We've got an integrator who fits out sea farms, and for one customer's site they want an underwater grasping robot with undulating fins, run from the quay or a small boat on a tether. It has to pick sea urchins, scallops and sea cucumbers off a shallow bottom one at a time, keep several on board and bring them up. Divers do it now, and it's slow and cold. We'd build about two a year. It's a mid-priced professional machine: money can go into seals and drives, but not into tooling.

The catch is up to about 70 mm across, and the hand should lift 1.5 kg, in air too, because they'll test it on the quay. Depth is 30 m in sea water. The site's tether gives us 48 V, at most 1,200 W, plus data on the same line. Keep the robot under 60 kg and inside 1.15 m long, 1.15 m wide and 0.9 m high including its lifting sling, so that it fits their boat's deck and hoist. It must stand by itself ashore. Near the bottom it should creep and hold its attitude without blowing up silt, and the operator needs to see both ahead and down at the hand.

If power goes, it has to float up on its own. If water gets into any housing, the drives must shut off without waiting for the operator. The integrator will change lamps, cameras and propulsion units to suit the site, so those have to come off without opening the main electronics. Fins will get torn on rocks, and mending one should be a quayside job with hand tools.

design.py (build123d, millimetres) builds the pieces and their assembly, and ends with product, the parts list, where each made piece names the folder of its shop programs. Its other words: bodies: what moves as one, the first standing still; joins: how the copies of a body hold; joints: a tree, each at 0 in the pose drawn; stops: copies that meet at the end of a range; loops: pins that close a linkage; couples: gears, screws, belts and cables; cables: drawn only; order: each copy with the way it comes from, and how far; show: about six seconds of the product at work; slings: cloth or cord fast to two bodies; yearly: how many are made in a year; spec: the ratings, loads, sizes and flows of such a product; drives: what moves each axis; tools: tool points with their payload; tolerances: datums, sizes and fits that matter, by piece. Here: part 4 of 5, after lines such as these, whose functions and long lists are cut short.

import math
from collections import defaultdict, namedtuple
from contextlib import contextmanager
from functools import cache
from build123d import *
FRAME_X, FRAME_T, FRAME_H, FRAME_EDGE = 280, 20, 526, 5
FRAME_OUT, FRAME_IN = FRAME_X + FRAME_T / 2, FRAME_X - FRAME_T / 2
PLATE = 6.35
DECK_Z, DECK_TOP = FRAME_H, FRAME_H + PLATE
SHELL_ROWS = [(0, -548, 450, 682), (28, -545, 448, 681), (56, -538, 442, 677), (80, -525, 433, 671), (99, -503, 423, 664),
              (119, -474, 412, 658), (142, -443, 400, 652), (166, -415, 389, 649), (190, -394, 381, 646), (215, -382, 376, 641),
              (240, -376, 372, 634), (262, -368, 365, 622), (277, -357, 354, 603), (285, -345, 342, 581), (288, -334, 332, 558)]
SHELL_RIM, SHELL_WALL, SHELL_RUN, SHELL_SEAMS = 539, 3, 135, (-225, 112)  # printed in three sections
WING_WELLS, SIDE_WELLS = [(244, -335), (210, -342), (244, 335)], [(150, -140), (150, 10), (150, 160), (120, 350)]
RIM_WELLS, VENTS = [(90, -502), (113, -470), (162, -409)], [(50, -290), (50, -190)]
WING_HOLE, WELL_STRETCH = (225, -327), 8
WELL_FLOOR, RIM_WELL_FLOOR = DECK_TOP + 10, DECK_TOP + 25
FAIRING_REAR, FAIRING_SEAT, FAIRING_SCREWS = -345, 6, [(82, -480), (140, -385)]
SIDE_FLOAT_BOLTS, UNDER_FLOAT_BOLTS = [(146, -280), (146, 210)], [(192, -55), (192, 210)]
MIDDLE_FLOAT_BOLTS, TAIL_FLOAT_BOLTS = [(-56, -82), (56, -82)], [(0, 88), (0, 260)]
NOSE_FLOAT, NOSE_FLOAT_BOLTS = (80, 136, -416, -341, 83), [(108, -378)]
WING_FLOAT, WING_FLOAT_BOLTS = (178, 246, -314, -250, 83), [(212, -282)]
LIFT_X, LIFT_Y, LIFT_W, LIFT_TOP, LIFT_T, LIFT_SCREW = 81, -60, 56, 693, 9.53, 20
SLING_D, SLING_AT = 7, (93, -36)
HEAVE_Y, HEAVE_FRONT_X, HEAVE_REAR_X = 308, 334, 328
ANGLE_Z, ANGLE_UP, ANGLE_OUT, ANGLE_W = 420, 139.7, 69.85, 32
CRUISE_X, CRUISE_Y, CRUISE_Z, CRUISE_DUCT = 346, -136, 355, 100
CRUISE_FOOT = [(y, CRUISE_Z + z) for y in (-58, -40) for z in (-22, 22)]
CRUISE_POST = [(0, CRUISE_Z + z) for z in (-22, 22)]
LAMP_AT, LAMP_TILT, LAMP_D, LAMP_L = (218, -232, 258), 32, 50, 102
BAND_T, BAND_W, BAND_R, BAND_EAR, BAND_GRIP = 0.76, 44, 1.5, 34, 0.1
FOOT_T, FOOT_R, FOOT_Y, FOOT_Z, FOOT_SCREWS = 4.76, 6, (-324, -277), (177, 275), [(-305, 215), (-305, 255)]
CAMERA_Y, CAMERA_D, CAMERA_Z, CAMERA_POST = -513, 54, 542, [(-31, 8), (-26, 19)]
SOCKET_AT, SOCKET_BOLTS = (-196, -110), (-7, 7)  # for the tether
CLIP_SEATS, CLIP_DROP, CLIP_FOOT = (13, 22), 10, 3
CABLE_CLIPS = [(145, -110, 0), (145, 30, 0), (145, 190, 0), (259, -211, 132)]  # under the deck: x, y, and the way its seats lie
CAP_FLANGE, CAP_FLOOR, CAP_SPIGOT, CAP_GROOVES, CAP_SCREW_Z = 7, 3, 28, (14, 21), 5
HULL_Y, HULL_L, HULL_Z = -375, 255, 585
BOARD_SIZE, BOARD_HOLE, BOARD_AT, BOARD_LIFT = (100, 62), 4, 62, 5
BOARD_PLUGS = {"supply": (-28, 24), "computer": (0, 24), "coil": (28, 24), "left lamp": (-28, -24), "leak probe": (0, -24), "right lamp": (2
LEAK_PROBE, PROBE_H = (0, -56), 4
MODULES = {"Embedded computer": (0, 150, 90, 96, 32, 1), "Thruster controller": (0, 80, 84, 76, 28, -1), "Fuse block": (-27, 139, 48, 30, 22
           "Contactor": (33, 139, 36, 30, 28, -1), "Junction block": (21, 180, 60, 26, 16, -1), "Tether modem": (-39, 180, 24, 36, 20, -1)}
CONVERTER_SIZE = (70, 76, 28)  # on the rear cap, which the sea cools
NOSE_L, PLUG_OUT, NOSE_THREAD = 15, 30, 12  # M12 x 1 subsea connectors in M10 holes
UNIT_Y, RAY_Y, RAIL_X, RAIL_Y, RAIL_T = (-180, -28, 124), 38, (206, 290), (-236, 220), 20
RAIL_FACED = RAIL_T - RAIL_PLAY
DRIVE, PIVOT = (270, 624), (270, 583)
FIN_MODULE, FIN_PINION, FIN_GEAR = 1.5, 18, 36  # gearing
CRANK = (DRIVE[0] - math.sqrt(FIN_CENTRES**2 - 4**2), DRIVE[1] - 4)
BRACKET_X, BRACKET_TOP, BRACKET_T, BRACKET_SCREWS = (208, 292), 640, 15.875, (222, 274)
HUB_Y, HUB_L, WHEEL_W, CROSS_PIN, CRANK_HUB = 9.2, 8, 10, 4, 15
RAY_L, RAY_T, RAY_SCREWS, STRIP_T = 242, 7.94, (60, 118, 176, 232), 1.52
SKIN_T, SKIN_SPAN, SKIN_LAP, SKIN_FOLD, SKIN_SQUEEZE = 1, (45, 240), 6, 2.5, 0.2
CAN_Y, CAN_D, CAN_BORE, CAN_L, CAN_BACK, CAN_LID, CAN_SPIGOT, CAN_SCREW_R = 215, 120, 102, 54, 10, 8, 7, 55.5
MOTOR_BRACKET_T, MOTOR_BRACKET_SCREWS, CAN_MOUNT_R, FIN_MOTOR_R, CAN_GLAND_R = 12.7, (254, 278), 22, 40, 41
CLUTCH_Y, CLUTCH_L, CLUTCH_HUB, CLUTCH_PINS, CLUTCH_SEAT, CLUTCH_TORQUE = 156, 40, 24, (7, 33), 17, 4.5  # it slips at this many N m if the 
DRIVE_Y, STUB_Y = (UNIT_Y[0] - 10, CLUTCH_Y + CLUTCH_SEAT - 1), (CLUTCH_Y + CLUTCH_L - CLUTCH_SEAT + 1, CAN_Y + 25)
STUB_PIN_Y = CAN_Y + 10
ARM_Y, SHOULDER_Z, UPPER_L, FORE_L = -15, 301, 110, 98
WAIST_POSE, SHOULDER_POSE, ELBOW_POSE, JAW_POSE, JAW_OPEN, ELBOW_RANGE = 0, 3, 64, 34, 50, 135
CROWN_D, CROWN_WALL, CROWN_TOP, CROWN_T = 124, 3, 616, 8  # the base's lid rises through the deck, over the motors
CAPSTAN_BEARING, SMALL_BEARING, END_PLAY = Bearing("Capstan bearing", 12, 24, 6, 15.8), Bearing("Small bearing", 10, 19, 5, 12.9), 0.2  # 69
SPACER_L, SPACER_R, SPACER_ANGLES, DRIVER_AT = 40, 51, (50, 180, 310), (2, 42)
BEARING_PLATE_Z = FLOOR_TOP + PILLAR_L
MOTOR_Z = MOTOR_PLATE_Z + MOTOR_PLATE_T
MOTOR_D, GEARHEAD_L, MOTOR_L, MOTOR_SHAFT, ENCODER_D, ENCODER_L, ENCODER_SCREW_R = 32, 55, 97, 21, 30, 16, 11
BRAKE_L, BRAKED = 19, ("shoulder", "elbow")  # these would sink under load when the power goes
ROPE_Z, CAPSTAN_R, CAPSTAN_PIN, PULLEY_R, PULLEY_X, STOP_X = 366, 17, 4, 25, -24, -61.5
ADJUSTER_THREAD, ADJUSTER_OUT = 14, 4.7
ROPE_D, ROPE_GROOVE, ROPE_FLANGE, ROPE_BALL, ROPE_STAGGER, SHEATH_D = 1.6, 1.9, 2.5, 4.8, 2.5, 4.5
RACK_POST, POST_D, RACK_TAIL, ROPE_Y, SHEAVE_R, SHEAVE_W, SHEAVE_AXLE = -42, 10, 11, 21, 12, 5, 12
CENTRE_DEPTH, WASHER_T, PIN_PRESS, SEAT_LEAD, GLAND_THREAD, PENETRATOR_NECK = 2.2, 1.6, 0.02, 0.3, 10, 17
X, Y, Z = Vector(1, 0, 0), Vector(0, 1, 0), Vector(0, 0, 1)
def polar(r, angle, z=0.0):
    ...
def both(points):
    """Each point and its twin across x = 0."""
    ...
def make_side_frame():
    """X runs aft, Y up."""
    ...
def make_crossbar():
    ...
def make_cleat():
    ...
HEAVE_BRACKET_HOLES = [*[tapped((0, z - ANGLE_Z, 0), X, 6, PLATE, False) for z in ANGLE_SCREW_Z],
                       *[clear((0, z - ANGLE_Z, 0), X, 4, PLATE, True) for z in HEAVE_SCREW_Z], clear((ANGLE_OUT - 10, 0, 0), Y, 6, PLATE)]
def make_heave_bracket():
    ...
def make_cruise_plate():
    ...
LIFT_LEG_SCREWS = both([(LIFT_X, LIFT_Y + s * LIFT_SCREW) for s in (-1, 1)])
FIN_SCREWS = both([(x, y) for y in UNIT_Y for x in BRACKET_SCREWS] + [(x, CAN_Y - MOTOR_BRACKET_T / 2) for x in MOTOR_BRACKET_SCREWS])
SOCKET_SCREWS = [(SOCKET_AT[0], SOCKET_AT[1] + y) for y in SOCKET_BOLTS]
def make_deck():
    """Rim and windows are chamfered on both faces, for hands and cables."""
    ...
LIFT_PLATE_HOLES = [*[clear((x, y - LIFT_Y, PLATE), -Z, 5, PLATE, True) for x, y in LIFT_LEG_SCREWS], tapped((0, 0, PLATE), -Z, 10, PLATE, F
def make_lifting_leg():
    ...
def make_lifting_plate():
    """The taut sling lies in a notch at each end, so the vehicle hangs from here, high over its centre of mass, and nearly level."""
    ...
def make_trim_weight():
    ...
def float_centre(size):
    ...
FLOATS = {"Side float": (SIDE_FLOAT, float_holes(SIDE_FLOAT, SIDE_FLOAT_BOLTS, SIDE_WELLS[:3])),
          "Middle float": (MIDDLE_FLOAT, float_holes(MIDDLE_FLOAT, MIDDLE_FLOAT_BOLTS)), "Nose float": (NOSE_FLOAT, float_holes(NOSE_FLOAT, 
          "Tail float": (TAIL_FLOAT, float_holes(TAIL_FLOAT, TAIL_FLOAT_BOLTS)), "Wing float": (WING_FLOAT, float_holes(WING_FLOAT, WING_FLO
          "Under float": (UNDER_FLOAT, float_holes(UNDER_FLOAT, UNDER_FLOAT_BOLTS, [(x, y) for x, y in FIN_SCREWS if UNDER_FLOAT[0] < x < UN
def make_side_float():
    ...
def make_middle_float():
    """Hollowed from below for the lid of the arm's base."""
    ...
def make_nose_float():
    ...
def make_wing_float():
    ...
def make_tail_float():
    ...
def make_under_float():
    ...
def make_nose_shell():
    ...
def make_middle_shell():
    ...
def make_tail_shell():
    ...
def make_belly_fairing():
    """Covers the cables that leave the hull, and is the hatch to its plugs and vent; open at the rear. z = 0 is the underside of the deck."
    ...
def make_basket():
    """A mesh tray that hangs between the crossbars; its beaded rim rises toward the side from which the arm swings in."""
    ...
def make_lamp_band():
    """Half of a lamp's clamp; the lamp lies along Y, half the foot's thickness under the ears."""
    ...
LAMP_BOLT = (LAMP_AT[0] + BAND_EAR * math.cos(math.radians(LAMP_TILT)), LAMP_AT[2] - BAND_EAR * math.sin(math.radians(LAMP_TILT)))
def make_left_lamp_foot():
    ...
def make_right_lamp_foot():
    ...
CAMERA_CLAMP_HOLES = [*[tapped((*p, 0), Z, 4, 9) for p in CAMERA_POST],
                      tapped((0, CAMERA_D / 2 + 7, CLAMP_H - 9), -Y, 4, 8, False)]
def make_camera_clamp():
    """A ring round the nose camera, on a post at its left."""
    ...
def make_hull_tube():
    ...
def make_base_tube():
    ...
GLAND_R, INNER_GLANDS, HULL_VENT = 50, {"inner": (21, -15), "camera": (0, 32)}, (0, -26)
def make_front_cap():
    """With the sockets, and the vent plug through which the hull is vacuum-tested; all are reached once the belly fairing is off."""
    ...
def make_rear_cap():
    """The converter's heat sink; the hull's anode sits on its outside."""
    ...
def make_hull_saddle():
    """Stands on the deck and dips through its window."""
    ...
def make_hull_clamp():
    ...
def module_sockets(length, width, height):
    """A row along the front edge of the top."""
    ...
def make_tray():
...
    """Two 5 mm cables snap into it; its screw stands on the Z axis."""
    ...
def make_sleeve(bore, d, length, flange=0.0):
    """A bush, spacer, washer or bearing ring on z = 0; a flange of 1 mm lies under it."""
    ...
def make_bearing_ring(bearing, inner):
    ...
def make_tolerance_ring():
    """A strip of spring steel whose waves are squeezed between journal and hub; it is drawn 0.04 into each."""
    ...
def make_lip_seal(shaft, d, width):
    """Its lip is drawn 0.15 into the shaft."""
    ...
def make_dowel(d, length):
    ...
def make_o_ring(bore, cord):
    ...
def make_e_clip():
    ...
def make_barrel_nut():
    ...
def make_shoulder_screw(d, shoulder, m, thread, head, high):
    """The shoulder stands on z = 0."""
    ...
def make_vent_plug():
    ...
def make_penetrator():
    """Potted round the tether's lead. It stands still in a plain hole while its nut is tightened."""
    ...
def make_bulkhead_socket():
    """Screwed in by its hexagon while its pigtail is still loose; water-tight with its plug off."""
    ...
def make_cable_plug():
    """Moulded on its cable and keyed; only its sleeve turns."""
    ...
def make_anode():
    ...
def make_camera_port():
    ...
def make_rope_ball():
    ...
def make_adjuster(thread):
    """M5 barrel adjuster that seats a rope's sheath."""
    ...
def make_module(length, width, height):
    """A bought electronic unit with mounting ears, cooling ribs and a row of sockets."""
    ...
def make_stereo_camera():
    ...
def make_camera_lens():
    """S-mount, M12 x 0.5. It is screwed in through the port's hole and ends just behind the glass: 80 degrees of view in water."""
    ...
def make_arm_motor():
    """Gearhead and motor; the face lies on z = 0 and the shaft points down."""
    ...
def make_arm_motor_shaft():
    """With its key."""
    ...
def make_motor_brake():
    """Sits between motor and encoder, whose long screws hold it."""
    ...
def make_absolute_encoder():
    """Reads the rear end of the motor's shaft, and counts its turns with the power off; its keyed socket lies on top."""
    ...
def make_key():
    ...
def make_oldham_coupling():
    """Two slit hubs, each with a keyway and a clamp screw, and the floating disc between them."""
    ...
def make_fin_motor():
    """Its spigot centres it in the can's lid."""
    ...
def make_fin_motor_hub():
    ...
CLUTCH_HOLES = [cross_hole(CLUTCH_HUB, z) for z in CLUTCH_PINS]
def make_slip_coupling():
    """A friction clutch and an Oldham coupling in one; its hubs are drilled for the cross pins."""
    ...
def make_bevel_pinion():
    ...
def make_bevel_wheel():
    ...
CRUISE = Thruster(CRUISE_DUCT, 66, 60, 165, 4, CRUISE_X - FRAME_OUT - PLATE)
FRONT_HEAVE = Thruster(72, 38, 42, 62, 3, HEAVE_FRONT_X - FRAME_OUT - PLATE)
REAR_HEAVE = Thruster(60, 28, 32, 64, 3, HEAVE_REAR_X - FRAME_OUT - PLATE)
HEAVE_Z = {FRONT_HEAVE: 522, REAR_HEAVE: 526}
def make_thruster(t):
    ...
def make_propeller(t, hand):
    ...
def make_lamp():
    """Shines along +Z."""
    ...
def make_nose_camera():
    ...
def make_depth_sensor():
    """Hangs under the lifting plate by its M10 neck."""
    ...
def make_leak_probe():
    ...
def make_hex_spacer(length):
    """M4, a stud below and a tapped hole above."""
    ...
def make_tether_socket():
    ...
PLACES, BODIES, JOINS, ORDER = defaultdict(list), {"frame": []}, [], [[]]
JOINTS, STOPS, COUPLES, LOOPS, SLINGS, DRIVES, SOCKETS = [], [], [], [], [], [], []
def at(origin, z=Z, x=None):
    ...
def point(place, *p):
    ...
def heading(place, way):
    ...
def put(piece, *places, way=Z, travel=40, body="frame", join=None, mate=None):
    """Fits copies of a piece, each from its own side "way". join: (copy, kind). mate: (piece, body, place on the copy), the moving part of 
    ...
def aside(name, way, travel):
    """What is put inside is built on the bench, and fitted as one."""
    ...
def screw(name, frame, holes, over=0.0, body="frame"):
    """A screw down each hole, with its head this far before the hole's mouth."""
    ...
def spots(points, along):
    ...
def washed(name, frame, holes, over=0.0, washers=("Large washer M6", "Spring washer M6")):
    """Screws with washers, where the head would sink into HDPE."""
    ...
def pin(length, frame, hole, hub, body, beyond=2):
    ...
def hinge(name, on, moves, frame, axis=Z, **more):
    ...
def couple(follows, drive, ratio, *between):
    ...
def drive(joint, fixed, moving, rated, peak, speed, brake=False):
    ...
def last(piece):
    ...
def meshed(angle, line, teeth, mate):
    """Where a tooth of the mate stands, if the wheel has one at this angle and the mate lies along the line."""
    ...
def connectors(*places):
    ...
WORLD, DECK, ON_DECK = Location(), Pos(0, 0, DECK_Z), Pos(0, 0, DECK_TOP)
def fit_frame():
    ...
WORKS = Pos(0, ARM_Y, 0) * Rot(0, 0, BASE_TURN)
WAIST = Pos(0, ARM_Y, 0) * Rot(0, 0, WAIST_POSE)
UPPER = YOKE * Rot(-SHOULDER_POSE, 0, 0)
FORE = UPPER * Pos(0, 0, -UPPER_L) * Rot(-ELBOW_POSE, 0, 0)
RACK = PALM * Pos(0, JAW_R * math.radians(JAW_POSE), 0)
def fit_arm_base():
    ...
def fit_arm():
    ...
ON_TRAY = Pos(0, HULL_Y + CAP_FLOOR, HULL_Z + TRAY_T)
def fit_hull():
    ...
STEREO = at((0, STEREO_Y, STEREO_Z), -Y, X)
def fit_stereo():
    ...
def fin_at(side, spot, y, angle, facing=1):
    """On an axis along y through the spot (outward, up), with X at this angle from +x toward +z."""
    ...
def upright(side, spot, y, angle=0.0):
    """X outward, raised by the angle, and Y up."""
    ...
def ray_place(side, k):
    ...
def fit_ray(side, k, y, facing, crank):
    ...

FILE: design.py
def fit_fin_unit(side, n, y):
    """A bracket with its crankshaft and two rays."""
    crank, rear = f"{side} crank {n + 1}", crank_angle(side, 2 * n + 1)
    with aside(f"{side} unit {n + 1}", Z, 60):
        bracket = put("Fin bracket", upright(side, DRIVE, y))
        put("Bush 12x14x15", fin_at(side, DRIVE, y - 7.5, 0), join=(bracket, "press"))
        put("Flanged bush 10x12x7", *[fin_at(side, CRANK, y + s * BRACKET_T / 2, 0, -s) for s in (-1, 1)], way=-Z, join=(bracket, "press"))
        put("Pivot pin", fin_at(side, PIVOT, y, 0), travel=60)
        screw("Set screw M5x16", upright(side, DRIVE, y), BRACKET_HOLES[2:], PIVOT[0] + PIVOT_D / 2 + 16 - BRACKET_X[1])
        put("Crankshaft", axis := fin_at(side, CRANK, y, rear), body=crank)
        for piece, k, facing in (("Crank disc", 2 * n, -1), ("Crank gear", 2 * n + 1, 1)):
            wheel = put(piece, place := fin_at(side, CRANK, y + facing * HUB_Y, crank_angle(side, k), facing), body=crank)
            pin(14, place, cross_hole(CRANK_HUB, CROSS_PIN, math.copysign(90, heading(place, Y).Z)), wheel, crank)
        for k, facing in ((2 * n, -1), (2 * n + 1, 1)):
            fit_ray(side, k, y, facing, crank)
    hinge(crank, "frame", crank, axis)
    return crank, wheel


def can_probe(s):
    """At the bottom of the can's back wall."""
    return Vector(s * DRIVE[0], CAN_Y + CAN_LID + CAN_L - CAN_BACK, DRIVE[1] - CAN_BORE / 2 + 6)


def fit_fin(side):
    """The brackets float on their screws, which are tightened once the drive shaft has lined them up and turns by hand."""
    s, shaft = SIDES[side], f"{side} fin"
    feet = [p for p in FIN_SCREWS if p[0] * s > 0]
    put("Fin rail", at((s * sum(RAIL_X) / 2, 0, DECK_TOP + RAIL_FACED / 2), Z * s, X * s), way=Z * s)
    put("Rail sleeve", *[ON_DECK * Pos(p) for p in feet], travel=RAIL_T + 2)
    cranks = [fit_fin_unit(side, n, y) for n, y in enumerate(UNIT_Y)]
    screw("Cap screw M5x35", DECK, spots(feet[:-2], Z))
    line = 90 + s * (math.degrees(math.atan2(DRIVE[1] - CRANK[1], DRIVE[0] - CRANK[0])) - 90)
    spin = 80 + (meshed(crank_angle(side, 1), line, FIN_GEAR, FIN_PINION) - 80) % (360 / FIN_PINION)
    pinions = [fin_at(side, DRIVE, y + HUB_Y, spin) for y in UNIT_Y]
    names = [put("Fin pinion", p, way=heading(p.inverse(), Vector(s, 0, 0.1).normalized()), travel=20, body=shaft) for p in pinions]
    coupling = put("Slip coupling", clutch := fin_at(side, DRIVE, CLUTCH_Y, spin), travel=60, body=shaft)
    put("Drive shaft", axis := fin_at(side, DRIVE, DRIVE_Y[0], spin), way=-Z, travel=DRIVE_L + 10, body=shaft)
    for name, place, (crank, gear) in zip(names, pinions, cranks):
        pin(20, place, FIN_PINION_HOLES[0], name, shaft)
        couple(crank, shaft, -FIN_PINION / FIN_GEAR, gear, name)
    lid = fin_at(side, DRIVE, CAN_Y, 90 - 90 * s)
    with aside(f"{side} fin motor", Y, 50):
        motor = put("Fin motor", lid * Pos(0, 0, LID_END), mate=("Fin motor hub", shaft, Rot(0, 0, 90 - 90 * s - spin)))
        put("Stub shaft", stub := fin_at(side, DRIVE, CAN_Y, spin), way=-Z, body=shaft)
        pin(20, stub, cross_hole(22, STUB_PIN_Y - CAN_Y), last("Fin motor hub"), shaft)
        with aside(f"{side} can lid", -Y, 60):
            cover = put("Can lid", lid)
            put("Shaft seal 12", lid * Pos(0, 0, -3), way=-Z, join=(cover, "press"))
            put("Can O-ring", lid * Pos(0, 0, CAN_LID + 3.5), travel=10)
        screw("Cap screw M3x10", lid, CAN_LID_HOLES[-4:], 4)
        with aside(f"{side} can", Y, 60):
            case = put("Motor can", can := lid * Pos(0, 0, CAN_LID))
            put("Leak probe", at(can_probe(s), -Y), join=(case, "glue"))
            connectors(can * Pos(CAN_HOLES[-1].at))
        screw("Sunk screw M3x16", lid, CAN_LID_HOLES[:6])
        put("Vent plug", can * Pos(CAN_HOLES[-2].at))
        put("Motor bracket", upright(side, DRIVE, CAN_Y - MOTOR_BRACKET_T / 2), way=Z * s)
        screw("Cap screw M4x20", lid, CAN_LID_HOLES[6:12], MOTOR_BRACKET_T)
    screw("Cap screw M5x35", DECK, spots(feet[-2:], Z))
    for hole in CLUTCH_HOLES:
        pin(CLUTCH_HUB, clutch, hole, coupling, shaft)
    hinge(shaft, "frame", shaft, axis)
    drive(shaft, motor, last("Fin motor hub"), 4, CLUTCH_TORQUE, 1080)  # the motor's peak of 10 N m does not pass the clutch


def fit_membrane(side):
    """Every other gore lies on the rays; the rest lap over them."""
    count = len(RAY_STATIONS)
    flat, gores = [ray_place(side, k) * Rot(-90, 0, 0) for k in range(count)], {}
    for k in sorted(range(count - 1), key=lambda k: k % 2):
        lift, twist = k % 2 * SKIN_T, math.radians(linkage(side, k + 1)[2] - linkage(side, k)[2])
        gores[k] = put(f"{side.capitalize()} gore {k + 1}", flat[k] * Pos(-lift * math.tan(twist / 2), SIDES[side] * RAY_Y, lift), body=f"{side} ray {k + 1}")
    for k in range(count):
        body = f"{side} ray {k + 1}"
        put("Clamp strip", place := flat[k] * Pos(0, 0, SKIN_T * (1.5 if 0 < k < count - 1 else 0.5) - SKIN_SQUEEZE), travel=10, body=body)
        screw("Button screw M3x8", place, spots([(r, 0, STRIP_T) for r in RAY_SCREWS], -Z), body=body)
    SLINGS.extend([gores[k], f"{side} ray {k + 1}", f"{side} ray {k + 2}"] for k in range(count - 1))


THRUSTERS = {}  # joint: place


def fit_thruster(name, kind, place, hand, rated, rpm):
    THRUSTERS[name] = place
    propeller = f"{kind} propeller {'cw' if hand > 0 else 'ccw'}"
    case = put(f"{kind} thruster {'cw' if hand > 0 else 'ccw'}", place, way=-X, mate=(propeller, name, WORLD))
    hinge(name, "frame", name, place)
    drive(name, case, last(propeller), rated, 1.5 * rated, 6 * rpm)


def fit_thrusters(side):
    s = SIDES[side]
    with aside(f"{side} cruise thruster", X * s, 30):
        put("Cruise plate", at((s * (FRAME_OUT + PLATE / 2) - PLATE / 2, 0, CRUISE_Z), X, Y))
        fit_thruster(f"{side} cruise", "Cruise", at((s * CRUISE_X, CRUISE_Y + CRUISE.long, CRUISE_Z), -Y, -X * s), s, 0.6, 3000)
        screw("Cap screw M4x12", WORLD, spots([(s * FRAME_OUT, *p) for p in CRUISE_FOOT], X * s))
    washed("Cap screw M6x30", WORLD, spots([(s * FRAME_IN, *p) for p in CRUISE_POST], X * s))
    for end, t, x, y, rated, rpm in (("front", FRONT_HEAVE, HEAVE_FRONT_X, -HEAVE_Y, 0.35, 5000), ("rear", REAR_HEAVE, HEAVE_REAR_X, HEAVE_Y, 0.22, 6500)):
        with aside(f"{side} {end} thruster", X * s, 30):
            put("Heave bracket", bracket := at((s * FRAME_OUT, y, ANGLE_Z), -Y * s, X * s))
            fit_thruster(f"{side} {end} heave", end.capitalize(), at((s * x, y, HEAVE_Z[t]), Z, -X * s), s * math.copysign(1, y), rated, rpm)
            screw("Sunk screw M4x12", bracket, HEAVE_BRACKET_HOLES[2:4])
        washed("Cap screw M6x30", bracket, HEAVE_BRACKET_HOLES[:2], FRAME_T)


def lamp_place(s):
    tilt = math.radians(LAMP_TILT)
    return at((s * LAMP_AT[0], *LAMP_AT[1:]), (-s * math.sin(tilt), 0, -math.cos(tilt)), (s * math.cos(tilt), 0, -math.sin(tilt)))


def fit_lamp(side):
    s, lamp = SIDES[side], lamp_place(SIDES[side])
    with aside(f"{side} lamp", -X * s, 30):
        put(f"{side.capitalize()} lamp foot", at((s * FRAME_IN, LAMP_AT[1], LAMP_BOLT[1]), -X * s, Y))
        name = put("Lamp", lamp)
        front, rear = (at(lamp.position + Y * e * FOOT_T / 2, Y * e, heading(lamp, X)) for e in (-1, 1))
        put("Lamp band", front, rear, join=(name, "clamp"))
        screw("Cap screw M4x12", front, spots([(e * BAND_EAR, 0, BAND_T) for e in (-1, 1)], -Z))
        put("Lock nut M4", *[rear * Pos(e * BAND_EAR, 0, BAND_T) for e in (-1, 1)], travel=10)
    screw("Cap screw M5x35", WORLD, spots([(s * (FRAME_IN - FOOT_T), *p) for p in FOOT_SCREWS], X * s))
    put("Washer M5", *[at((s * FRAME_OUT, *p), X * s) for p in FOOT_SCREWS], travel=14)
    put("Lock nut M5", *[at((s * (FRAME_OUT + 1), *p), X * s) for p in FOOT_SCREWS], travel=12)


def fit_float(name, bolts, s, up):
    size = FLOATS[name][0]
    centre, face = float_centre(size), (DECK_TOP if up > 0 else DECK_Z) + up * size[4]
    put(name, at((s * centre.X, centre.Y, face - up * size[4] / 2), Z * s, X * s), way=Z * s * up)
    put("Float washer", *[at((s * x, y, face), Z * up) for x, y in bolts])
    screw(f"Cap screw M5x{size[4] + 7}", WORLD, spots([(s * x, y, face) for x, y in bolts], -Z * up), 1.5)


def fit_topside():
    put("Camera clamp", clamp := Pos(0, CAMERA_Y, DECK_TOP))
    screw("Cap screw M4x12", clamp, CAMERA_CLAMP_HOLES[:2], PLATE)
    put("Nose camera", Pos(0, CAMERA_Y, CAMERA_Z))
    screw("Set screw M4x6", clamp, CAMERA_CLAMP_HOLES[2:], -1)
    put("Cable plug", *SOCKETS, travel=12)
    put("Belly fairing", DECK, way=-Z, travel=70)
    screw("Cap screw M4x12", DECK, spots(both(FAIRING_SCREWS), Z), FAIRING_SEAT)
    put("Tether socket", DECK * Pos(*SOCKET_AT), way=-Z)
    screw("Sunk screw M4x12", ON_DECK, spots(SOCKET_SCREWS, -Z))
    for s in (-1, 1):
        for x, y, angle in CABLE_CLIPS:
            put("Cable clip", clip := DECK * at((s * x, y, 0), -Z, polar(1, 90 + s * (angle - 90))), travel=20)
            put("Cap screw M4x8", clip * Pos(0, 0, CLIP_FOOT), travel=10)
    fit_float("Middle float", MIDDLE_FLOAT_BOLTS, 1, 1)
    with aside("lifting bracket", Z, 40):
        put("Lifting plate", top := Pos(0, LIFT_Y, LIFT_TOP))
        put("Depth sensor", top, way=-Z)
        put("Lifting leg", *[at((s * LIFT_X - LIFT_T / 2, LIFT_Y, DECK_TOP), X, Y) for s in (-1, 1)], way=-Y)
        screw("Sunk screw M5x16", top, LIFT_PLATE_HOLES[:4])
    screw("Cap screw M5x16", DECK, spots(LIFT_LEG_SCREWS, Z))
    put("Flanged bush 8x10x6", *[DECK * Pos(p) for p in both([SLING_AT])], way=-Z, join=("Deck-1", "press"))
    put("Rope ferrule", *[DECK * at((*p, -1), -Z) for p in both([SLING_AT])])
    fit_float("Tail float", TAIL_FLOAT_BOLTS, 1, 1)
    for s in (-1, 1):
        fit_float("Side float", SIDE_FLOAT_BOLTS, s, 1)
        fit_float("Nose float", NOSE_FLOAT_BOLTS, s, 1)
        fit_float("Wing float", WING_FLOAT_BOLTS, s, 1)
        fit_float("Under float", UNDER_FLOAT_BOLTS, s, -1)
    with aside("shell", Z, 180):
        middle = put("Middle shell", ON_DECK)
        put("Nose shell", ON_DECK, way=-Y, join=(middle, "glue"))
        put("Tail shell", ON_DECK, way=Y, join=(middle, "glue"))
    put("Washer M5", *[Pos(*p, WELL_FLOOR) for p in both(WING_WELLS + SIDE_WELLS)], travel=10)
    screw("Cap screw M5x16", Pos(0, 0, WELL_FLOOR), spots(both(WING_WELLS + SIDE_WELLS), -Z), 1)
    screw("Cap screw M4x30", Pos(0, 0, RIM_WELL_FLOOR), spots(both(RIM_WELLS), -Z))


fit_frame()
fit_arm_base()
fit_arm()
fit_stereo()
fit_hull()
for fin_side in SIDES:
    fit_fin(fin_side)
    fit_membrane(fin_side)
    fit_thrusters(fin_side)
    fit_lamp(fin_side)
fit_topside()
ORDER[0][0] = {"put": ORDER[0][0]["put"]}


# ================================================================ cables
CABLES = []


def course(*corners, body="frame", reach=70):
    """Points and directions along straight runs between corners, which are rounded as widely as the runs allow."""
    corners = [Vector(c) for c in corners]
    runs = [b - a for a, b in zip(corners, corners[1:])]
    turns = [0, *(math.tan(math.radians(a.get_angle(b)) / 2) for a, b in zip(runs, runs[1:])), 0]
    points = [(corners[0], runs[0])]
    for k in range(1, len(runs)):
        setback = min(reach, *(runs[j].length * turns[k] / (turns[j] + turns[j + 1] or 1) for j in (k - 1, k)))
        points += [(corners[k] - runs[k - 1].normalized() * setback, runs[k - 1]), (corners[k] + runs[k].normalized() * setback, runs[k])]
    points.append((corners[-1], runs[-1]))
    return [stop(body, p, way) for k, (p, way) in enumerate(points) if not k or (p - points[k - 1][0]).length > 3]


def stop(body, spot, way):
    return [body, [round(v, 1) for v in Vector(spot)], [round(v, 3) for v in Vector(way).normalized()]]


def cable(d, through, finish="black rubber"):
    CABLES.append({"d": d, "finish": finish, "through": through})


def sided(s, *corners):
    return [(s * x, y, z) for x, y, z in corners]


CAP_OUT, PLUG_GRIP = HULL_Y - CAP_FLANGE, PLUG_OUT - 3
GLAND_ANGLES = {"mast": 75, "lamp": 45, "fin": 15, "front heave": -15, "rear heave": -45, "cruise": -75}


def gland(name, s=1):
    """Where a socket of the front cap meets the cap's face."""
    across, up = tuple(polar(GLAND_R, GLAND_ANGLES[name]))[:2] if name in GLAND_ANGLES else INNER_GLANDS[name]
    return Vector(s * across, CAP_OUT, HULL_Z + up)


def outward(name, s, length):
    """Straight out of a plug, or of the tether's penetrator."""
    return gland(name, s) - Y * (12 if (name, s) == ("inner", -1) else PLUG_GRIP), gland(name, s) - Y * (PLUG_OUT + length)


def into_fairing(name, s, length, x, z, exit_x):
    """Forward, down through the deck's window, and aft through the fairing."""
    start, corner = outward(name, s, length)
    return [start, corner, (s * x, corner.Y, z), (s * exit_x, FAIRING_REAR + 5, z)]


def can_socket(s):
    return Vector(s * (DRIVE[0] + CAN_GLAND_R), CAN_Y + CAN_LID + CAN_L, DRIVE[1])


def lay_side(s):
    """The spare length of the fin's and the rear thruster's cables hangs in a hank under the wing."""
    hank = {-1: [[(150, -312, 470), (205, -296, 432), (268, -288, 408), (258, -262, 452), (195, -260, 452)],
                 [(146, -305, 488), (195, -300, 442), (262, -300, 432), (262, -268, 468), (185, -262, 464)]],
            1: [[(112, -318, 452), (126, -318, 404), (200, -335, 470), (262, -350, 486), (244, -322, 510), (188, -288, 468)],
                [(128, -312, 470), (160, -318, 448), (215, -342, 486), (258, -358, 503), (258, -316, 498), (185, -280, 492)]]}[s]
    cable(5, course(*into_fairing("fin", s, 32, 60, 486, 104), *sided(s, *hank[0], (158, -225, 516), (158, 290, 516), (215, 352, 500), (304, 362, 500), (311, 352, 624)), can_socket(s) + Y * PLUG_GRIP))
    tail = point(THRUSTERS[f"{'left' if s < 0 else 'right'} rear heave"], 0, 0, -REAR_HEAVE.length)
    cable(5, course(*into_fairing("rear heave", s, 20, 36, 496, 112), *sided(s, *hank[1], (167, -225, 516), (167, 100, 516), (166, 170, 452), (290, 228, 442), (328, 262, 438)),
                    tail - Z * 24, tail))
    tail = Vector(s * CRUISE_X, CRUISE_Y + CRUISE.long + CRUISE.length, CRUISE_Z)
    x, y, angle = CABLE_CLIPS[-1]
    seat = Vector(x, y, DECK_Z - CLIP_DROP) + polar(CLIP_SEATS[0], angle)
    run = [(128, -280, 500), (197, -248, 494), seat - polar(30, angle - 90), seat, seat + polar(45, angle - 90), (335, -125, 486), (338, 25, 445), (304, 62, 400), (303, 78, 250), (326, 150, 250)]
    cable(5, course(*into_fairing("cruise", s, 18, 14, 494, 84), *sided(s, *run), tail + Y * 50, tail), "#d9b520 rubber")
    tail, back = point(lamp_place(s), 0, 0, -LAMP_L / 2 - 14), -heading(lamp_place(s), Z)
    cable(5, course(*into_fairing("lamp", s, 44, 35, 482, 94), *sided(s, (150, -290, 478), (215, -275, 474), (250, -262, 440)), tail + back * 26, tail))
    # The front thrusters' cables come out beside the camera and lie in the gap under the shell's rim.
    gap = (DECK_TOP + SHELL_RIM) / 2
    rim = [(x, front - 1, gap) for x, front, *_ in SHELL_ROWS[2:9]]
    drop = {-1: [(212, -396, gap), (248, -385, 516), (262, -345, 486), (246, -305, 456), (250, -258, 452), (330, -256, 440)],
            1: [(240, -378, gap), (270, -372, gap), (318, -350, 496), (290, -348, 462), (236, -345, 472), (236, -372, 440), (334, -365, 436)]}[s]
    tail = Vector(s * HEAVE_FRONT_X, -HEAVE_Y, HEAVE_Z[FRONT_HEAVE] - FRONT_HEAVE.length)
    cable(6, course(*outward("front heave", s, 18), *sided(s, (46, -475, gap + 2), (44, -500, gap), (44, -540, gap), *rim[1:], *drop), tail - Z * 26, tail))
    for (x, y), beside, lip, front in ((WING_WELLS[0], 2, 616, -384), (WING_WELLS[0], -3, 617, -385), (WING_WELLS[1], 0, 624, -396)):
        x, y = x + beside, y - WELL_STRETCH - 9
        ties = [(x, y, WELL_FLOOR), (x, y, lip), (x, front + 4, lip - 26), (x, front - 2, SHELL_RIM), (x, front - 2, DECK_Z - 9), (x, front + 24, DECK_Z - 9), (x, front + 24, DECK_Z)]
        cable(1.8, course(*sided(s, *ties), reach=13), "white plastic")


def lay_ties():
    """A cable tie round each hank: its centre, and the way the cables run there."""
    for centre, run in (((-190, -300.5, 444.5), (-1.5, 0.3, -1)), ((199.5, -335, 471.5), (1.8, -0.6, 1))):
        frame = at(centre, run)
        cable(1.4, [stop("frame", point(frame, polar(6, a)), heading(frame, polar(1, a + 90))) for a in range(0, 361, 90)], "white plastic")


def lay_middle():
    socket, port = Vector(*SOCKET_AT, DECK_Z - 16), point(STEREO, *STEREO_GLAND)
    cable(8, course(*into_fairing("inner", -1, 34, 18, 484, 72), (-140, -285, 500), (SOCKET_AT[0], -255, 503), (SOCKET_AT[0], -190, socket.Z), socket - Y * 13))
    cable(5, course(*into_fairing("inner", 1, 34, 18, 484, 72), (150, -270, 492), (208, -200, 480), (212, port.Y, port.Z), port + X * PLUG_GRIP))
    cable(4, course(*outward("camera", 1, 31), (0, -455, CAMERA_Z + 7), (0, CAMERA_Y + CAMERA_D / 2, CAMERA_Z + 7)))
    lid = Vector(BASE_GLAND[0], ARM_Y + BASE_GLAND[1], CROWN_TOP)
    cable(6, course(*outward("mast", 1, 32), (104, -428, 636), (106, -330, 642), (106, lid.Y, 642), (lid.X, lid.Y, 680), lid + Z * PLUG_GRIP))
    stem = Vector(0, LIFT_Y, LIFT_TOP + 24)
    cable(4, course(*outward("mast", -1, 32), (-102, -428, 636), (-100, -330, 641), (-100, LIFT_Y - 8, 641), (-100, LIFT_Y, 700), (-72, LIFT_Y, 748), stem + Z * 31, stem))
    x, y = SLING_AT
    arch = [(x, y, DECK_Z - 19), (x, y, LIFT_TOP + PLATE), (x, y, LIFT_TOP + 20), (0.3 * x, y - 14, 799)]
    cable(SLING_D, course(*sided(-1, *arch), *arch[::-1]), "#77756c rubber")


def socket(name, k, shift=0):
    """A module's socket, and the way out of it."""
    size = {**MODULES, **STEREO_MODULES, "Converter": (0, 0, *CONVERTER_SIZE)}[name][2:5]
    return point(PLACES[name][0], module_sockets(*size)[k] + X * shift), heading(PLACES[name][0], Z)


def plug(name):
    return point(ON_TRAY, BOARD_PLUGS[name][0], BOARD_AT + BOARD_PLUGS[name][1], BOARD_LIFT + 1.6), Z


def inward(name, s=1, shift=0):
    return gland(name, s) + Vector(shift, 2, 0), Y


def probe(k):
    return point(PLACES["Leak probe"][k], 0, 0, PROBE_H), heading(PLACES["Leak probe"][k], Z)


def lead(d, colour, start, end, straights, *corners):
    """From one (spot, way out) to another; it runs straight out of each before it turns toward the corners."""
    (a, a_out), (b, b_out) = start, end
    cable(d, course(a, a + a_out * straights[0], *corners, b + b_out * straights[1], b), f"{colour} plastic")


def lay_hull():
    """The leads between sockets, modules and board change sides at the tray's neck, past its edges or round its end.
    Each has a keyed plug, and holds all the cores of its circuit, out and back, in one sleeve.
    Those of the converter are longer than drawn, so that the rear cap is plugged in before it goes home"""
    lead(3, "red", inward("inner", -1, -1.6), socket("Fuse block", 1, 2), (31, 31), (-42, -328, 549))  # 48 V 25 A in two single cores of 3.3 mm2
    lead(3, "black", inward("inner", -1, 1.6), socket("Fuse block", 1, -2), (32, 17), (-20, -317, 536))
    lead(5, "red", socket("Fuse block", 0), socket("Contactor", 2), (21, 18))  # 14 A, 2 x 2.1 mm2
    lead(5, "red", socket("Contactor", 1, 1.5), socket("Thruster controller", 3, 1.5), (31, 25))
    lead(4.5, "red", socket("Fuse block", 2), socket("Converter", 0), (25, 27))  # 11 A, 2 x 1.3 mm2
    lead(5, "red", socket("Converter", 3), socket("Junction block", 2), (22, 27))  # 24 V 18 A, 2 x 2.1 mm2, and standby
    lead(4, "blue", inward("cruise", 1), socket("Thruster controller", 2), (15, 16))
    lead(4, "blue", inward("rear heave", 1), socket("Thruster controller", 1), (14, 30))
    lead(4, "blue", inward("front heave", 1), socket("Thruster controller", 0), (18, 13), (41, -355, 539))
    lead(4, "blue", inward("cruise", -1), socket("Thruster controller", 4), (20, 15))
    lead(4, "blue", inward("rear heave", -1), socket("Thruster controller", 5), (38, 19))
    lead(4, "blue", inward("front heave", -1), socket("Thruster controller", 6), (16, 77))
    lead(4, "red", inward("fin", 1), socket("Junction block", 0), (16, 22), (48, -317, 543))
    lead(4, "red", inward("fin", -1), socket("Junction block", 4), (17, 13), (-45, -289, 514))
    lead(4, "red", inward("mast", 1), socket("Junction block", 1), (16, 36), (52, -316, 623), (71, -276, 559))  # arm
    lead(2, "red", socket("Fuse block", 3), socket("Tether modem", 1), (15, 19))
    lead(2, "red", socket("Contactor", 1, -3), socket("Converter", 4), (18, 8))  # enables the drives' 24 V
    lead(2, "red", socket("Contactor", 0), plug("coil"), (27, 15), (59, -235, 561), (62, -280, 601), (41, -283, 608))
    lead(3, "red", socket("Converter", 2), socket("Embedded computer", 0), (9, 55), (-73, -211, 567))  # standby
    lead(3, "red", socket("Converter", 1), plug("supply"), (8, 23), (-44, -205, 534), (-70, -254, 601))
    lead(2, "red", inward("lamp", -1), plug("left lamp"), (8, 12))
    lead(2, "red", inward("lamp", 1), plug("right lamp"), (8, 12))
    lead(2, "white", socket("Junction block", 3), socket("Embedded computer", 6, 2), (18, 39), (55, -203, 554), (69, -234, 606))  # CAN for fins and arm
    lead(2, "white", socket("Thruster controller", 3, -3), socket("Embedded computer", 6, -2), (30, 54), (76, -312, 575))
    lead(2, "white", socket("Tether modem", 0), socket("Embedded computer", 1), (23, 23), (-61, -244, 567), (-66, -281, 621))
    lead(2, "white", plug("computer"), socket("Embedded computer", 3), (24, 41))
    lead(2, "white", inward("mast", -1), socket("Embedded computer", 2), (56, 17))  # depth sensor
    lead(2, "white", inward("camera"), socket("Embedded computer", 4), (27, 20))
    lead(3, "white", inward("inner", 1), socket("Embedded computer", 5), (32, 23), (61, -356, 598))  # stereo housing
    lead(2, "white", probe(2), plug("leak probe"), (12, 20), (55, -356, 600))

def lay_housings():
    """Inside the arm's base, the stereo housing and the fins' cans."""
    front, rear = (lambda k, shift, place=place: (point(place, module_sockets(*DRIVER_SIZE)[k] + X * shift), Z) for place in PLACES["Arm driver"])
    low, top = MOTOR_Z + DRIVER_SIZE[2] - 5, MOTOR_Z + MOTOR_L + BRAKE_L + ENCODER_L
    terminal = MOTOR_Z + MOTOR_L - 8
    lead(4, "red", (Vector(BASE_GLAND[0], ARM_Y + BASE_GLAND[1], CROWN_TOP - GLAND_THREAD + 1), -Z), rear(1, -2.5), (24 + BRAKE_L, 22))  # 8 A, 2 x 1 mm2
    lead(3, "red", rear(0, 3), front(0, 3), (18, 18), point(WORKS, -23, 12, low + 16), point(WORKS, -23, -12, low + 16))
    for name, driver, k, shifts in (("waist", rear, 1, (1, 3.5)), ("elbow", rear, 0, (0, -3)), ("gripper", front, 0, (0, -3))):
        axis = point(WORKS, MOTORS[name] + Z * terminal)
        toward = (driver(k, shifts[0])[0] + Z * (terminal - low) - axis).normalized()
        cable(3, course(driver(k, shifts[0])[0], driver(k, shifts[0])[0] + Z * (terminal - low), axis + toward * ENCODER_D / 2), "red plastic")
        end = top - BRAKE_L * (name not in BRAKED)
        lead(2, "white", driver(k, shifts[1]), (point(WORKS, MOTORS[name] + Z * (end - 4)), Z), (end + 9 - low, 13))
    lead(1.5, "white", probe(0), front(1, 2.5), (8, 16), *[point(WORKS, polar(r, -90, z)) for r, z in ((63, BEARING_PLATE_Z), (64, MOTOR_Z + 10), (55, MOTOR_Z + 40), (55, low + 16))])
    # The shoulder's motor turns with the waist: its cable lies over it in a loose coil, which unwinds as the arm turns aft.
    # It is plugged into the encoder, and the motor's cores go on from there.
    start, coil = front(1, -2)[0], Vector(0, ARM_Y, top + 8)
    fixed = course(start, start + Z * (coil.Z - low), point(WORKS, -18, -27, coil.Z))
    turning = [stop("waist", coil + polar(r, WAIST_POSE + a), polar(1, WAIST_POSE + a - lean)) for r, a, lean in ((27, -160, 90), (25, -250, 90), (14, -340, 130))]
    cable(3, fixed + turning + [stop("waist", coil - Z * 11, -Z)], "white plastic")
    cable(2, course(*[point(WAIST, 0, ENCODER_D / 2 + out, z) for out, z in ((0, top - 8), (8, top - 8), (8, terminal), (0, terminal))], body="waist"), "red plastic")
    # Each brake's two cores come in its motor's cable, and go on from the motor's terminals.
    coil_z = MOTOR_Z + MOTOR_L + BRAKE_L / 2
    for body, place, axis, way in (("waist", WAIST, Vector(), -Y), ("frame", WORKS, MOTORS["elbow"], X)):
        cable(1.5, course(*[point(place, axis + way * (ENCODER_D / 2 + out) + Z * z) for out, z in ((0, terminal), (6, terminal), (6, coil_z), (0, coil_z))], body=body), "red plastic")
    vision, camera = lambda k: socket("Vision computer", k), point(STEREO, -STEREO_MODULES["Stereo camera"][2] / 2, -28, -22)
    lead(3, "red", (point(STEREO, *STEREO_GLAND) - X * 2, -X), vision(6), (43, 15), vision(6)[0] + Vector(40, -15, 0))
    lead(3, "white", (camera, -X), vision(0), (22, 15), vision(0)[0] + Vector(-47, -15, 0))
    lead(2, "white", socket("Inertial unit", 0), vision(5), (19, 12))
    lead(1.5, "white", probe(1), vision(1), (50, 11), point(STEREO, -60, 6, -8))
    for k, s in enumerate(SIDES.values(), 3):
        bend = probe(k)[0] - Y * 14
        cable(1.5, course(probe(k)[0], bend, bend + Z * 11), "white plastic")
        cable(4, course(can_socket(s) - Y * 2, can_socket(s) - Y * (CAN_L - CAN_SPIGOT - 4)), "red plastic")  # 5 A, 2 x 0.75 mm2


# The sheaths are stainless coil with a PTFE liner, 315 long to the elbow and 470 to the gripper, and reach round the arm at both waist stops
# with bends no tighter than 25. Their spare length lies in a loop behind the stereo housing.
# Each: its straight run from the stop, corners, its straight run to the link.
SHEATHS = {("elbow", -1): (29, (-107, -123, 378), (-145, -74, 372), (-114, -38, 339), (-71, -31, 312), 38),
           ("elbow", 1): (34, (-139, -83, 386), (-146, -47, 379), (-130, -7, 359), (-75, 11, 318), 37),
           ("gripper", -1): (24, (-52, -129, 371), (-100, -94, 381), (-133, -33, 367), (-101, 24, 256), (-44, 32, 203), 59),
           ("gripper", 1): (38, (-118, -117, 380), (-143, -53, 352), (-123, -1, 310), (-84, 36, 252), (-38, 40, 197), 58)}


def bowden(motor, s, body, seat, rope_end):
    """One of a pair: the sheath between two adjusters, and the wire rope that runs through it from its ball on the capstan."""
    centre, (first, *corners, final) = WORKS * Pos(MOTORS[motor] + Z * (ROPE_Z + s * ROPE_STAGGER)), SHEATHS[motor, s]
    start, out = point(centre, STOP_X - STOP_W / 2 - ADJUSTER_OUT - 6 - MOTORS[motor].X, s * CAPSTAN_R, 0), heading(WORKS, -X)
    path = course(start, start + out * first, *corners, point(seat, 0, 0, final), point(seat, 0, 0, 6))
    ends = [stop("frame", start + out * k, out) for k in (0, 8)], [stop(body, point(seat, 0, 0, z), -heading(seat, Z)) for z in (14, 6)]
    free = [p for p in path if min((Vector(p[1]) - Vector(e[1])).length for e in ends[0] + ends[1]) > 12]
    sheath = ends[0] + [[body if k >= len(free) / 2 else "frame", *p[1:]] for k, p in enumerate(free)] + ends[1]
    cable(SHEATH_D, sheath)
    drum = [stop(f"{motor} motor", point(centre, polar(CAPSTAN_R, s * a)), heading(centre, polar(1, s * (a + 90)))) for a in (-90, -45, 0, 45)]
    cable(ROPE_D, [*drum, stop("frame", point(centre, Y * s * CAPSTAN_R), out), *sheath, *rope_end], "stainless steel")


def lay_ropes():
    down, post = -heading(FORE, Z), point(RACK, 0, RACK_POST, ROPE_Y)
    for s in (-1, 1):
        seat, anchor = UPPER * Pos(PULLEY_X, s * PULLEY_R, SHEATH_LUG), FORE * Rot(ELBOW_MIDDLE, 0, 0)
        wrap = [stop("upper arm", point(UPPER, PULLEY_X, s * PULLEY_R, -UPPER_L), -heading(UPPER, Z)),
                *[stop("forearm", point(p, PULLEY_X, 0, -PULLEY_R), heading(p, -Y * s)) for p in (anchor * Rot(45 * s, 0, 0), anchor)]]
        bowden("elbow", s, "upper arm", seat, wrap)
        x, z = SHEAVE_AT
        round_sheave = [stop("forearm" if a else "sheave", point(FORE, x + SHEAVE_R * a, ROPE_Y, z + SHEAVE_R * b), heading(FORE, Vector(-b, 0, a))) for a, b in ((-1, 0), (0, -1), (1, 0))]
        to_rack = [stop("forearm", point(FORE, ROPE_X[s], ROPE_Y, FORE_LUG - LUG_H), down), *round_sheave * (s < 0), stop("rack", post + down * s * POST_BALL, down * s)]
        bowden("gripper", s, "forearm", FORE * Pos(ROPE_X[s], ROPE_Y, FORE_LUG), to_rack)


for hand in SIDES.values():
    lay_side(hand)
lay_ties()
lay_middle()
lay_hull()
lay_housings()
lay_ropes()


def copies(piece, shape):
    return [place * shape for place in PLACES[piece]]


if __name__ == "__main__":
    assembly = Compound(children=[
        *copies("Side frame", make_side_frame()),  # Side frame
        *copies("Crossbar", make_crossbar()),  # Crossbar
        *copies("Cleat", make_cleat()),  # Cleat
        *copies("Cap screw M5x16", make_screw("ISO4762 M5x16")),  # Cap screw M5x16
        *copies("Trim weight", make_trim_weight()),  # Trim weight
        *copies("Cap screw M6x35", make_screw("ISO4762 M6x35")),  # Cap screw M6x35
        *copies("Washer M6", make_sleeve(6.4, 12, WASHER_T)),  # Washer M6
        *copies("Cap screw M6x40", make_screw("ISO4762 M6x40")),  # Cap screw M6x40
        *copies("Barrel nut", make_barrel_nut()),  # Barrel nut
        *copies("Basket", make_basket()),  # Basket
        *copies("Deck", make_deck()),  # Deck
        *copies("Sunk screw M6x35", make_screw("ISO10642 M6x35")),  # Sunk screw M6x35
        *copies("Zinc anode", make_anode()),  # Zinc anode
        *copies("Cap screw M4x8", make_screw("ISO4762 M4x8")),  # Cap screw M4x8
        *copies("Base floor", make_base_floor()),  # Base floor
        *copies("Cap O-ring", make_o_ring(141, 3.5)),  # Cap O-ring
        *copies("Small bearing outer", make_bearing_ring(SMALL_BEARING, False)),  # Small bearing outer
        *copies("Small bearing inner", make_bearing_ring(SMALL_BEARING, True)),  # Small bearing inner
        *copies("Capstan bearing outer", make_bearing_ring(CAPSTAN_BEARING, False)),  # Capstan bearing outer
        *copies("Capstan bearing inner", make_bearing_ring(CAPSTAN_BEARING, True)),  # Capstan bearing inner
        *copies("Shaft seal 8", make_lip_seal(8, 14, 4)),  # Shaft seal 8
        *copies("Hex spacer", make_hex_spacer(SPACER_L)),  # Hex spacer
        *copies("Leak probe", make_leak_probe()),  # Leak probe
        *copies("Dowel 6x12", make_dowel(6, 12)),  # Dowel 6x12
        *copies("Waist bearing outer", make_sleeve(24.3, 32, 7)),  # Waist bearing outer
        *copies("Waist bearing inner", make_sleeve(20, 23.8, 7)),  # Waist bearing inner
        *copies("Bearing spacer", make_bearing_spacer()),  # Bearing spacer
        *copies("Waist seal", make_lip_seal(22, 32, 5)),  # Waist seal
        *copies("Waist shaft", make_waist_shaft()),  # Waist shaft
        *copies("Flanged bronze bush 8x14x6", make_sleeve(8, 14, 6, 19)),  # Flanged bronze bush 8x14x6
        *copies("Bush 8x10x10", make_sleeve(8, 10, 10)),  # Bush 8x10x10
        *copies("Dowel 3x12", make_dowel(3, 12)),  # Dowel 3x12
        *copies("Yoke", make_yoke()),  # Yoke
        *copies("Cap screw M4x12", make_screw("ISO4762 M4x12")),  # Cap screw M4x12
        *copies("Waist wheel", make_waist_wheel()),  # Waist wheel
        *copies("Cap screw M3x16", make_screw("ISO4762 M3x16")),  # Cap screw M3x16
        *copies("Shoulder shaft", make_shoulder_shaft()),  # Shoulder shaft
        *copies("Bevel pinion", make_bevel_pinion()),  # Bevel pinion
        *copies("Dowel 3x16", make_dowel(3, 16)),  # Dowel 3x16
        *copies("Motor cup", make_motor_cup()),  # Motor cup
        *copies("Arm motor", make_arm_motor()),  # Arm motor
        *copies("Arm motor shaft", make_arm_motor_shaft()),  # Arm motor shaft
        *copies("Sunk screw M3x10", make_screw("ISO10642 M3x10")),  # Sunk screw M3x10
        *copies("Motor brake", make_motor_brake()),  # Motor brake
        *copies("Absolute encoder", make_absolute_encoder()),  # Absolute encoder
        *copies("Cap screw M3x35", make_screw("ISO4762 M3x35")),  # Cap screw M3x35
        *copies("Cap screw M3x12", make_screw("ISO4762 M3x12")),  # Cap screw M3x12
        *copies("Key", make_key()),  # Key
        *copies("Oldham coupling", make_oldham_coupling()),  # Oldham coupling
        *copies("Pillar", make_pillar()),  # Pillar
        *copies("Bearing plate", make_bearing_plate()),  # Bearing plate
        *copies("Cap screw M4x35", make_screw("ISO4762 M4x35")),  # Cap screw M4x35
        *copies("Motor plate", make_motor_plate()),  # Motor plate
        *copies("Waist pinion", make_waist_pinion()),  # Waist pinion
        *copies("Capstan shaft", make_capstan_shaft()),  # Capstan shaft
        *copies("Arm driver", make_module(*DRIVER_SIZE)),  # Arm driver
        *copies("Cap screw M3x8", make_screw("ISO4762 M3x8")),  # Cap screw M3x8
        *copies("Capstan", make_capstan()),  # Capstan
        *copies("Dowel 4x32", make_dowel(4, 32)),  # Dowel 4x32
        *copies("Dowel 3x24", make_dowel(3, 24)),  # Dowel 3x24
        *copies("Rope ball", make_rope_ball()),  # Rope ball
        *copies("Sheath stop", make_sheath_stop()),  # Sheath stop
        *copies("Button screw M5x25", make_screw("ISO7380 M5x25")),  # Button screw M5x25
        *copies("Cap screw M4x20", make_screw("ISO4762 M4x20")),  # Cap screw M4x20
        *copies("Adjuster", make_adjuster(ADJUSTER_THREAD)),  # Adjuster
        *copies("Thin nut M5", make_thin_nut(5)),  # Thin nut M5
        *copies("Base tube", make_base_tube()),  # Base tube
        *copies("Base lid", make_base_lid()),  # Base lid
        *copies("Bulkhead socket", make_bulkhead_socket()),  # Bulkhead socket
        *copies("Button screw M4x8", make_screw("ISO7380 M4x8")),  # Button screw M4x8
        *copies("Vent plug", make_vent_plug()),  # Vent plug
        *copies("Sunk screw M5x12", make_screw("ISO10642 M5x12")),  # Sunk screw M5x12
        *copies("Upper arm", make_upper_arm()),  # Upper arm
        *copies("Bronze bush 8x10x5", make_sleeve(8, 10, 5)),  # Bronze bush 8x10x5
        *copies("Flanged bronze bush 10x12x5", make_sleeve(10, 12, 5, 17)),  # Flanged bronze bush 10x12x5
        *copies("Bevel wheel", make_bevel_wheel()),  # Bevel wheel
        *copies("Bronze bush 8x10x10", make_sleeve(8, 10, 10)),  # Bronze bush 8x10x10
        *copies("Dowel 3x8", make_dowel(3, 8)),  # Dowel 3x8
        *copies("Sunk screw M3x8", make_screw("ISO10642 M3x8")),  # Sunk screw M3x8
        *copies("Link adjuster", make_adjuster(LUG_H)),  # Link adjuster
        *copies("Thrust washer", make_sleeve(8, 15, 0.5)),  # Thrust washer
        *copies("Shoulder bolt", make_shoulder_screw(8, 45, 6, 7, 13, 5.5)),  # Shoulder bolt
        *copies("Forearm", make_forearm()),  # Forearm
        *copies("Rack", make_rack()),  # Rack
        *copies("Rope post", make_rope_post()),  # Rope post
        *copies("Sheave", make_sheave()),  # Sheave
        *copies("Sheave washer", make_sleeve(4.3, 15, 1)),  # Sheave washer
        *copies("Tapping screw 4.2x16", make_screw("TAPPING 4.2x16")),  # Tapping screw 4.2x16
        *copies("Jaw lever", make_jaw_lever()),  # Jaw lever
        *copies("Jaw cage", make_cage()),  # Jaw cage
        *copies("Cap screw M3x25", make_screw("ISO4762 M3x25")),  # Cap screw M3x25
        *copies("Lock nut M3", make_lock_nut(3)),  # Lock nut M3
        *copies("Dowel 5x28", make_dowel(5, 28)),  # Dowel 5x28
        *copies("Elbow pulley", make_elbow_pulley()),  # Elbow pulley
        *copies("Dowel 4x24", make_dowel(4, 24)),  # Dowel 4x24
        *copies("Stereo housing", make_stereo_housing()),  # Stereo housing
        *copies("Stereo camera", make_stereo_camera()),  # Stereo camera
        *copies("Vision computer", make_module(*STEREO_MODULES["Vision computer"][2:])),  # Vision computer
        *copies("Inertial unit", make_module(*STEREO_MODULES["Inertial unit"][2:])),  # Inertial unit
        *copies("Cap screw M3x6", make_screw("ISO4762 M3x6")),  # Cap screw M3x6
        *copies("Camera lens", make_camera_lens()),  # Camera lens
        *copies("Camera port", make_camera_port()),  # Camera port
        *copies("Stereo O-ring", make_stereo_o_ring()),  # Stereo O-ring
        *copies("Stereo cover", make_stereo_cover()),  # Stereo cover
        *copies("Sunk screw M3x12", make_screw("ISO10642 M3x12")),  # Sunk screw M3x12
        *copies("Stereo post", make_stereo_post()),  # Stereo post
        *copies("Sunk screw M5x35", make_screw("ISO10642 M5x35")),  # Sunk screw M5x35
        *copies("Hull saddle", make_hull_saddle()),  # Hull saddle
        *copies("Cap screw M5x20", make_screw("ISO4762 M5x20")),  # Cap screw M5x20
        *copies("Front cap", make_front_cap()),  # Front cap
        *copies("Penetrator", make_penetrator()),  # Penetrator
        *copies("Thin nut M10", make_thin_nut(10)),  # Thin nut M10
        *copies("Tray", make_tray()),  # Tray
        *copies("Cap screw M4x10", make_screw("ISO4762 M4x10")),  # Cap screw M4x10
        *copies("Board spacer", make_sleeve(3.2, 6, BOARD_LIFT)),  # Board spacer
        *copies("Supervisor board", make_supervisor_board()),  # Supervisor board
        *copies("Cap screw M3x10", make_screw("ISO4762 M3x10")),  # Cap screw M3x10
        *copies("Embedded computer", make_module(*MODULES["Embedded computer"][2:5])),  # Embedded computer
        *copies("Thruster controller", make_module(*MODULES["Thruster controller"][2:5])),  # Thruster controller
        *copies("Fuse block", make_module(*MODULES["Fuse block"][2:5])),  # Fuse block
        *copies("Contactor", make_module(*MODULES["Contactor"][2:5])),  # Contactor
        *copies("Junction block", make_module(*MODULES["Junction block"][2:5])),  # Junction block
        *copies("Tether modem", make_module(*MODULES["Tether modem"][2:5])),  # Tether modem
        *copies("Hull tube", make_hull_tube()),  # Hull tube
        *copies("Rear cap", make_rear_cap()),  # Rear cap
        *copies("Converter", make_module(*CONVERTER_SIZE)),  # Converter
        *copies("Hull clamp", make_hull_clamp()),  # Hull clamp
        *copies("Cap screw M5x30", make_screw("ISO4762 M5x30")),  # Cap screw M5x30
        *copies("Fin rail", make_fin_rail()),  # Fin rail
        *copies("Rail sleeve", make_sleeve(5.3, 10, RAIL_T)),  # Rail sleeve
        *copies("Fin bracket", make_fin_bracket()),  # Fin bracket
        *copies("Bush 12x14x15", make_sleeve(12, 14, 15)),  # Bush 12x14x15
        *copies("Flanged bush 10x12x7", make_sleeve(10, 12, 7, 17)),  # Flanged bush 10x12x7
        *copies("Pivot pin", make_pivot_pin()),  # Pivot pin
        *copies("Set screw M5x16", make_screw("ISO4026 M5x16")),  # Set screw M5x16
        *copies("Crankshaft", make_crankshaft()),  # Crankshaft
        *copies("Crank disc", make_crank_disc()),  # Crank disc
        *copies("Dowel 3x14", make_dowel(3, 14)),  # Dowel 3x14
        *copies("Crank gear", make_crank_gear()),  # Crank gear
        *copies("Link", make_link()),  # Link
        *copies("Crank pin", make_shoulder_screw(6, 5, 5, 9.5, 10, 4.5)),  # Crank pin
        *copies("Rocker", make_rocker()),  # Rocker
        *copies("Tolerance ring", make_tolerance_ring()),  # Tolerance ring
        *copies("Fin ray", make_fin_ray()),  # Fin ray
        *copies("Ray bush", make_ray_bush()),  # Ray bush
        *copies("Dowel 6x14", make_dowel(6, 14)),  # Dowel 6x14
        *copies("Pivot washer", make_sleeve(12, 25, 1)),  # Pivot washer
        *copies("E-clip", make_e_clip()),  # E-clip
        *copies("Cap screw M5x35", make_screw("ISO4762 M5x35")),  # Cap screw M5x35
        *copies("Fin pinion", make_fin_pinion()),  # Fin pinion
        *copies("Slip coupling", make_slip_coupling()),  # Slip coupling
        *copies("Drive shaft", make_drive_shaft()),  # Drive shaft
        *copies("Dowel 3x20", make_dowel(3, 20)),  # Dowel 3x20
        *copies("Fin motor", make_fin_motor()),  # Fin motor
        *copies("Fin motor hub", make_fin_motor_hub()),  # Fin motor hub
        *copies("Stub shaft", make_stub_shaft()),  # Stub shaft
        *copies("Can lid", make_can_lid()),  # Can lid
        *copies("Shaft seal 12", make_lip_seal(12, 22, 5)),  # Shaft seal 12
        *copies("Can O-ring", make_o_ring(97.5, 2.5)),  # Can O-ring
        *copies("Motor can", make_motor_can()),  # Motor can
        *copies("Sunk screw M3x16", make_screw("ISO10642 M3x16")),  # Sunk screw M3x16
        *copies("Motor bracket", make_motor_bracket()),  # Motor bracket
        *copies("Left gore 1", make_gore("left", 0)),  # Left gore 1
        *copies("Left gore 3", make_gore("left", 2)),  # Left gore 3
        *copies("Left gore 5", make_gore("left", 4)),  # Left gore 5
        *copies("Left gore 2", make_gore("left", 1)),  # Left gore 2
        *copies("Left gore 4", make_gore("left", 3)),  # Left gore 4
        *copies("Clamp strip", make_clamp_strip()),  # Clamp strip
        *copies("Button screw M3x8", make_screw("ISO7380 M3x8")),  # Button screw M3x8
        *copies("Cruise plate", make_cruise_plate()),  # Cruise plate
        *copies("Cruise thruster ccw", make_thruster(CRUISE)),  # Cruise thruster ccw
        *copies("Cruise propeller ccw", make_propeller(CRUISE, -1)),  # Cruise propeller ccw
        *copies("Large washer M6", make_sleeve(6.4, 18, WASHER_T)),  # Large washer M6
        *copies("Spring washer M6", make_sleeve(6.1, 11.8, WASHER_T)),  # Spring washer M6
        *copies("Cap screw M6x30", make_screw("ISO4762 M6x30")),  # Cap screw M6x30
        *copies("Heave bracket", make_heave_bracket()),  # Heave bracket
        *copies("Front thruster cw", make_thruster(FRONT_HEAVE)),  # Front thruster cw
        *copies("Front propeller cw", make_propeller(FRONT_HEAVE, 1)),  # Front propeller cw
        *copies("Sunk screw M4x12", make_screw("ISO10642 M4x12")),  # Sunk screw M4x12
        *copies("Rear thruster ccw", make_thruster(REAR_HEAVE)),  # Rear thruster ccw
        *copies("Rear propeller ccw", make_propeller(REAR_HEAVE, -1)),  # Rear propeller ccw
        *copies("Left lamp foot", make_left_lamp_foot()),  # Left lamp foot
        *copies("Lamp", make_lamp()),  # Lamp
        *copies("Lamp band", make_lamp_band()),  # Lamp band
        *copies("Lock nut M4", make_lock_nut(4)),  # Lock nut M4
        *copies("Washer M5", make_sleeve(5.3, 10, 1)),  # Washer M5
        *copies("Lock nut M5", make_lock_nut(5)),  # Lock nut M5
        *copies("Right gore 1", make_gore("right", 0)),  # Right gore 1
        *copies("Right gore 3", make_gore("right", 2)),  # Right gore 3
        *copies("Right gore 5", make_gore("right", 4)),  # Right gore 5
        *copies("Right gore 2", make_gore("right", 1)),  # Right gore 2
        *copies("Right gore 4", make_gore("right", 3)),  # Right gore 4
        *copies("Cruise thruster cw", make_thruster(CRUISE)),  # Cruise thruster cw
        *copies("Cruise propeller cw", make_propeller(CRUISE, 1)),  # Cruise propeller cw
        *copies("Front thruster ccw", make_thruster(FRONT_HEAVE)),  # Front thruster ccw
        *copies("Front propeller ccw", make_propeller(FRONT_HEAVE, -1)),  # Front propeller ccw
        *copies("Rear thruster cw", make_thruster(REAR_HEAVE)),  # Rear thruster cw
        *copies("Rear propeller cw", make_propeller(REAR_HEAVE, 1)),  # Rear propeller cw
        *copies("Right lamp foot", make_right_lamp_foot()),  # Right lamp foot
        *copies("Camera clamp", make_camera_clamp()),  # Camera clamp
        *copies("Nose camera", make_nose_camera()),  # Nose camera
        *copies("Set screw M4x6", make_screw("ISO4026 M4x6")),  # Set screw M4x6
        *copies("Cable plug", make_cable_plug()),  # Cable plug
        *copies("Belly fairing", make_belly_fairing()),  # Belly fairing
        *copies("Tether socket", make_tether_socket()),  # Tether socket
        *copies("Cable clip", make_cable_clip()),  # Cable clip
        *copies("Middle float", make_middle_float()),  # Middle float
        *copies("Float washer", make_sleeve(5.3, 25, 1.5)),  # Float washer
        *copies("Cap screw M5x120", make_screw("ISO4762 M5x120")),  # Cap screw M5x120
        *copies("Lifting plate", make_lifting_plate()),  # Lifting plate
        *copies("Depth sensor", make_depth_sensor()),  # Depth sensor
        *copies("Lifting leg", make_lifting_leg()),  # Lifting leg
        *copies("Sunk screw M5x16", make_screw("ISO10642 M5x16")),  # Sunk screw M5x16
        *copies("Flanged bush 8x10x6", make_sleeve(8, 10, 6, 15)),  # Flanged bush 8x10x6
        *copies("Rope ferrule", make_sleeve(7, 15, 18)),  # Rope ferrule
        *copies("Tail float", make_tail_float()),  # Tail float
        *copies("Side float", make_side_float()),  # Side float
        *copies("Cap screw M5x110", make_screw("ISO4762 M5x110")),  # Cap screw M5x110
        *copies("Nose float", make_nose_float()),  # Nose float
        *copies("Cap screw M5x90", make_screw("ISO4762 M5x90")),  # Cap screw M5x90
        *copies("Wing float", make_wing_float()),  # Wing float
        *copies("Under float", make_under_float()),  # Under float
        *copies("Cap screw M5x60", make_screw("ISO4762 M5x60")),  # Cap screw M5x60
        *copies("Middle shell", make_middle_shell()),  # Middle shell
        *copies("Nose shell", make_nose_shell()),  # Nose shell
        *copies("Tail shell", make_tail_shell()),  # Tail shell
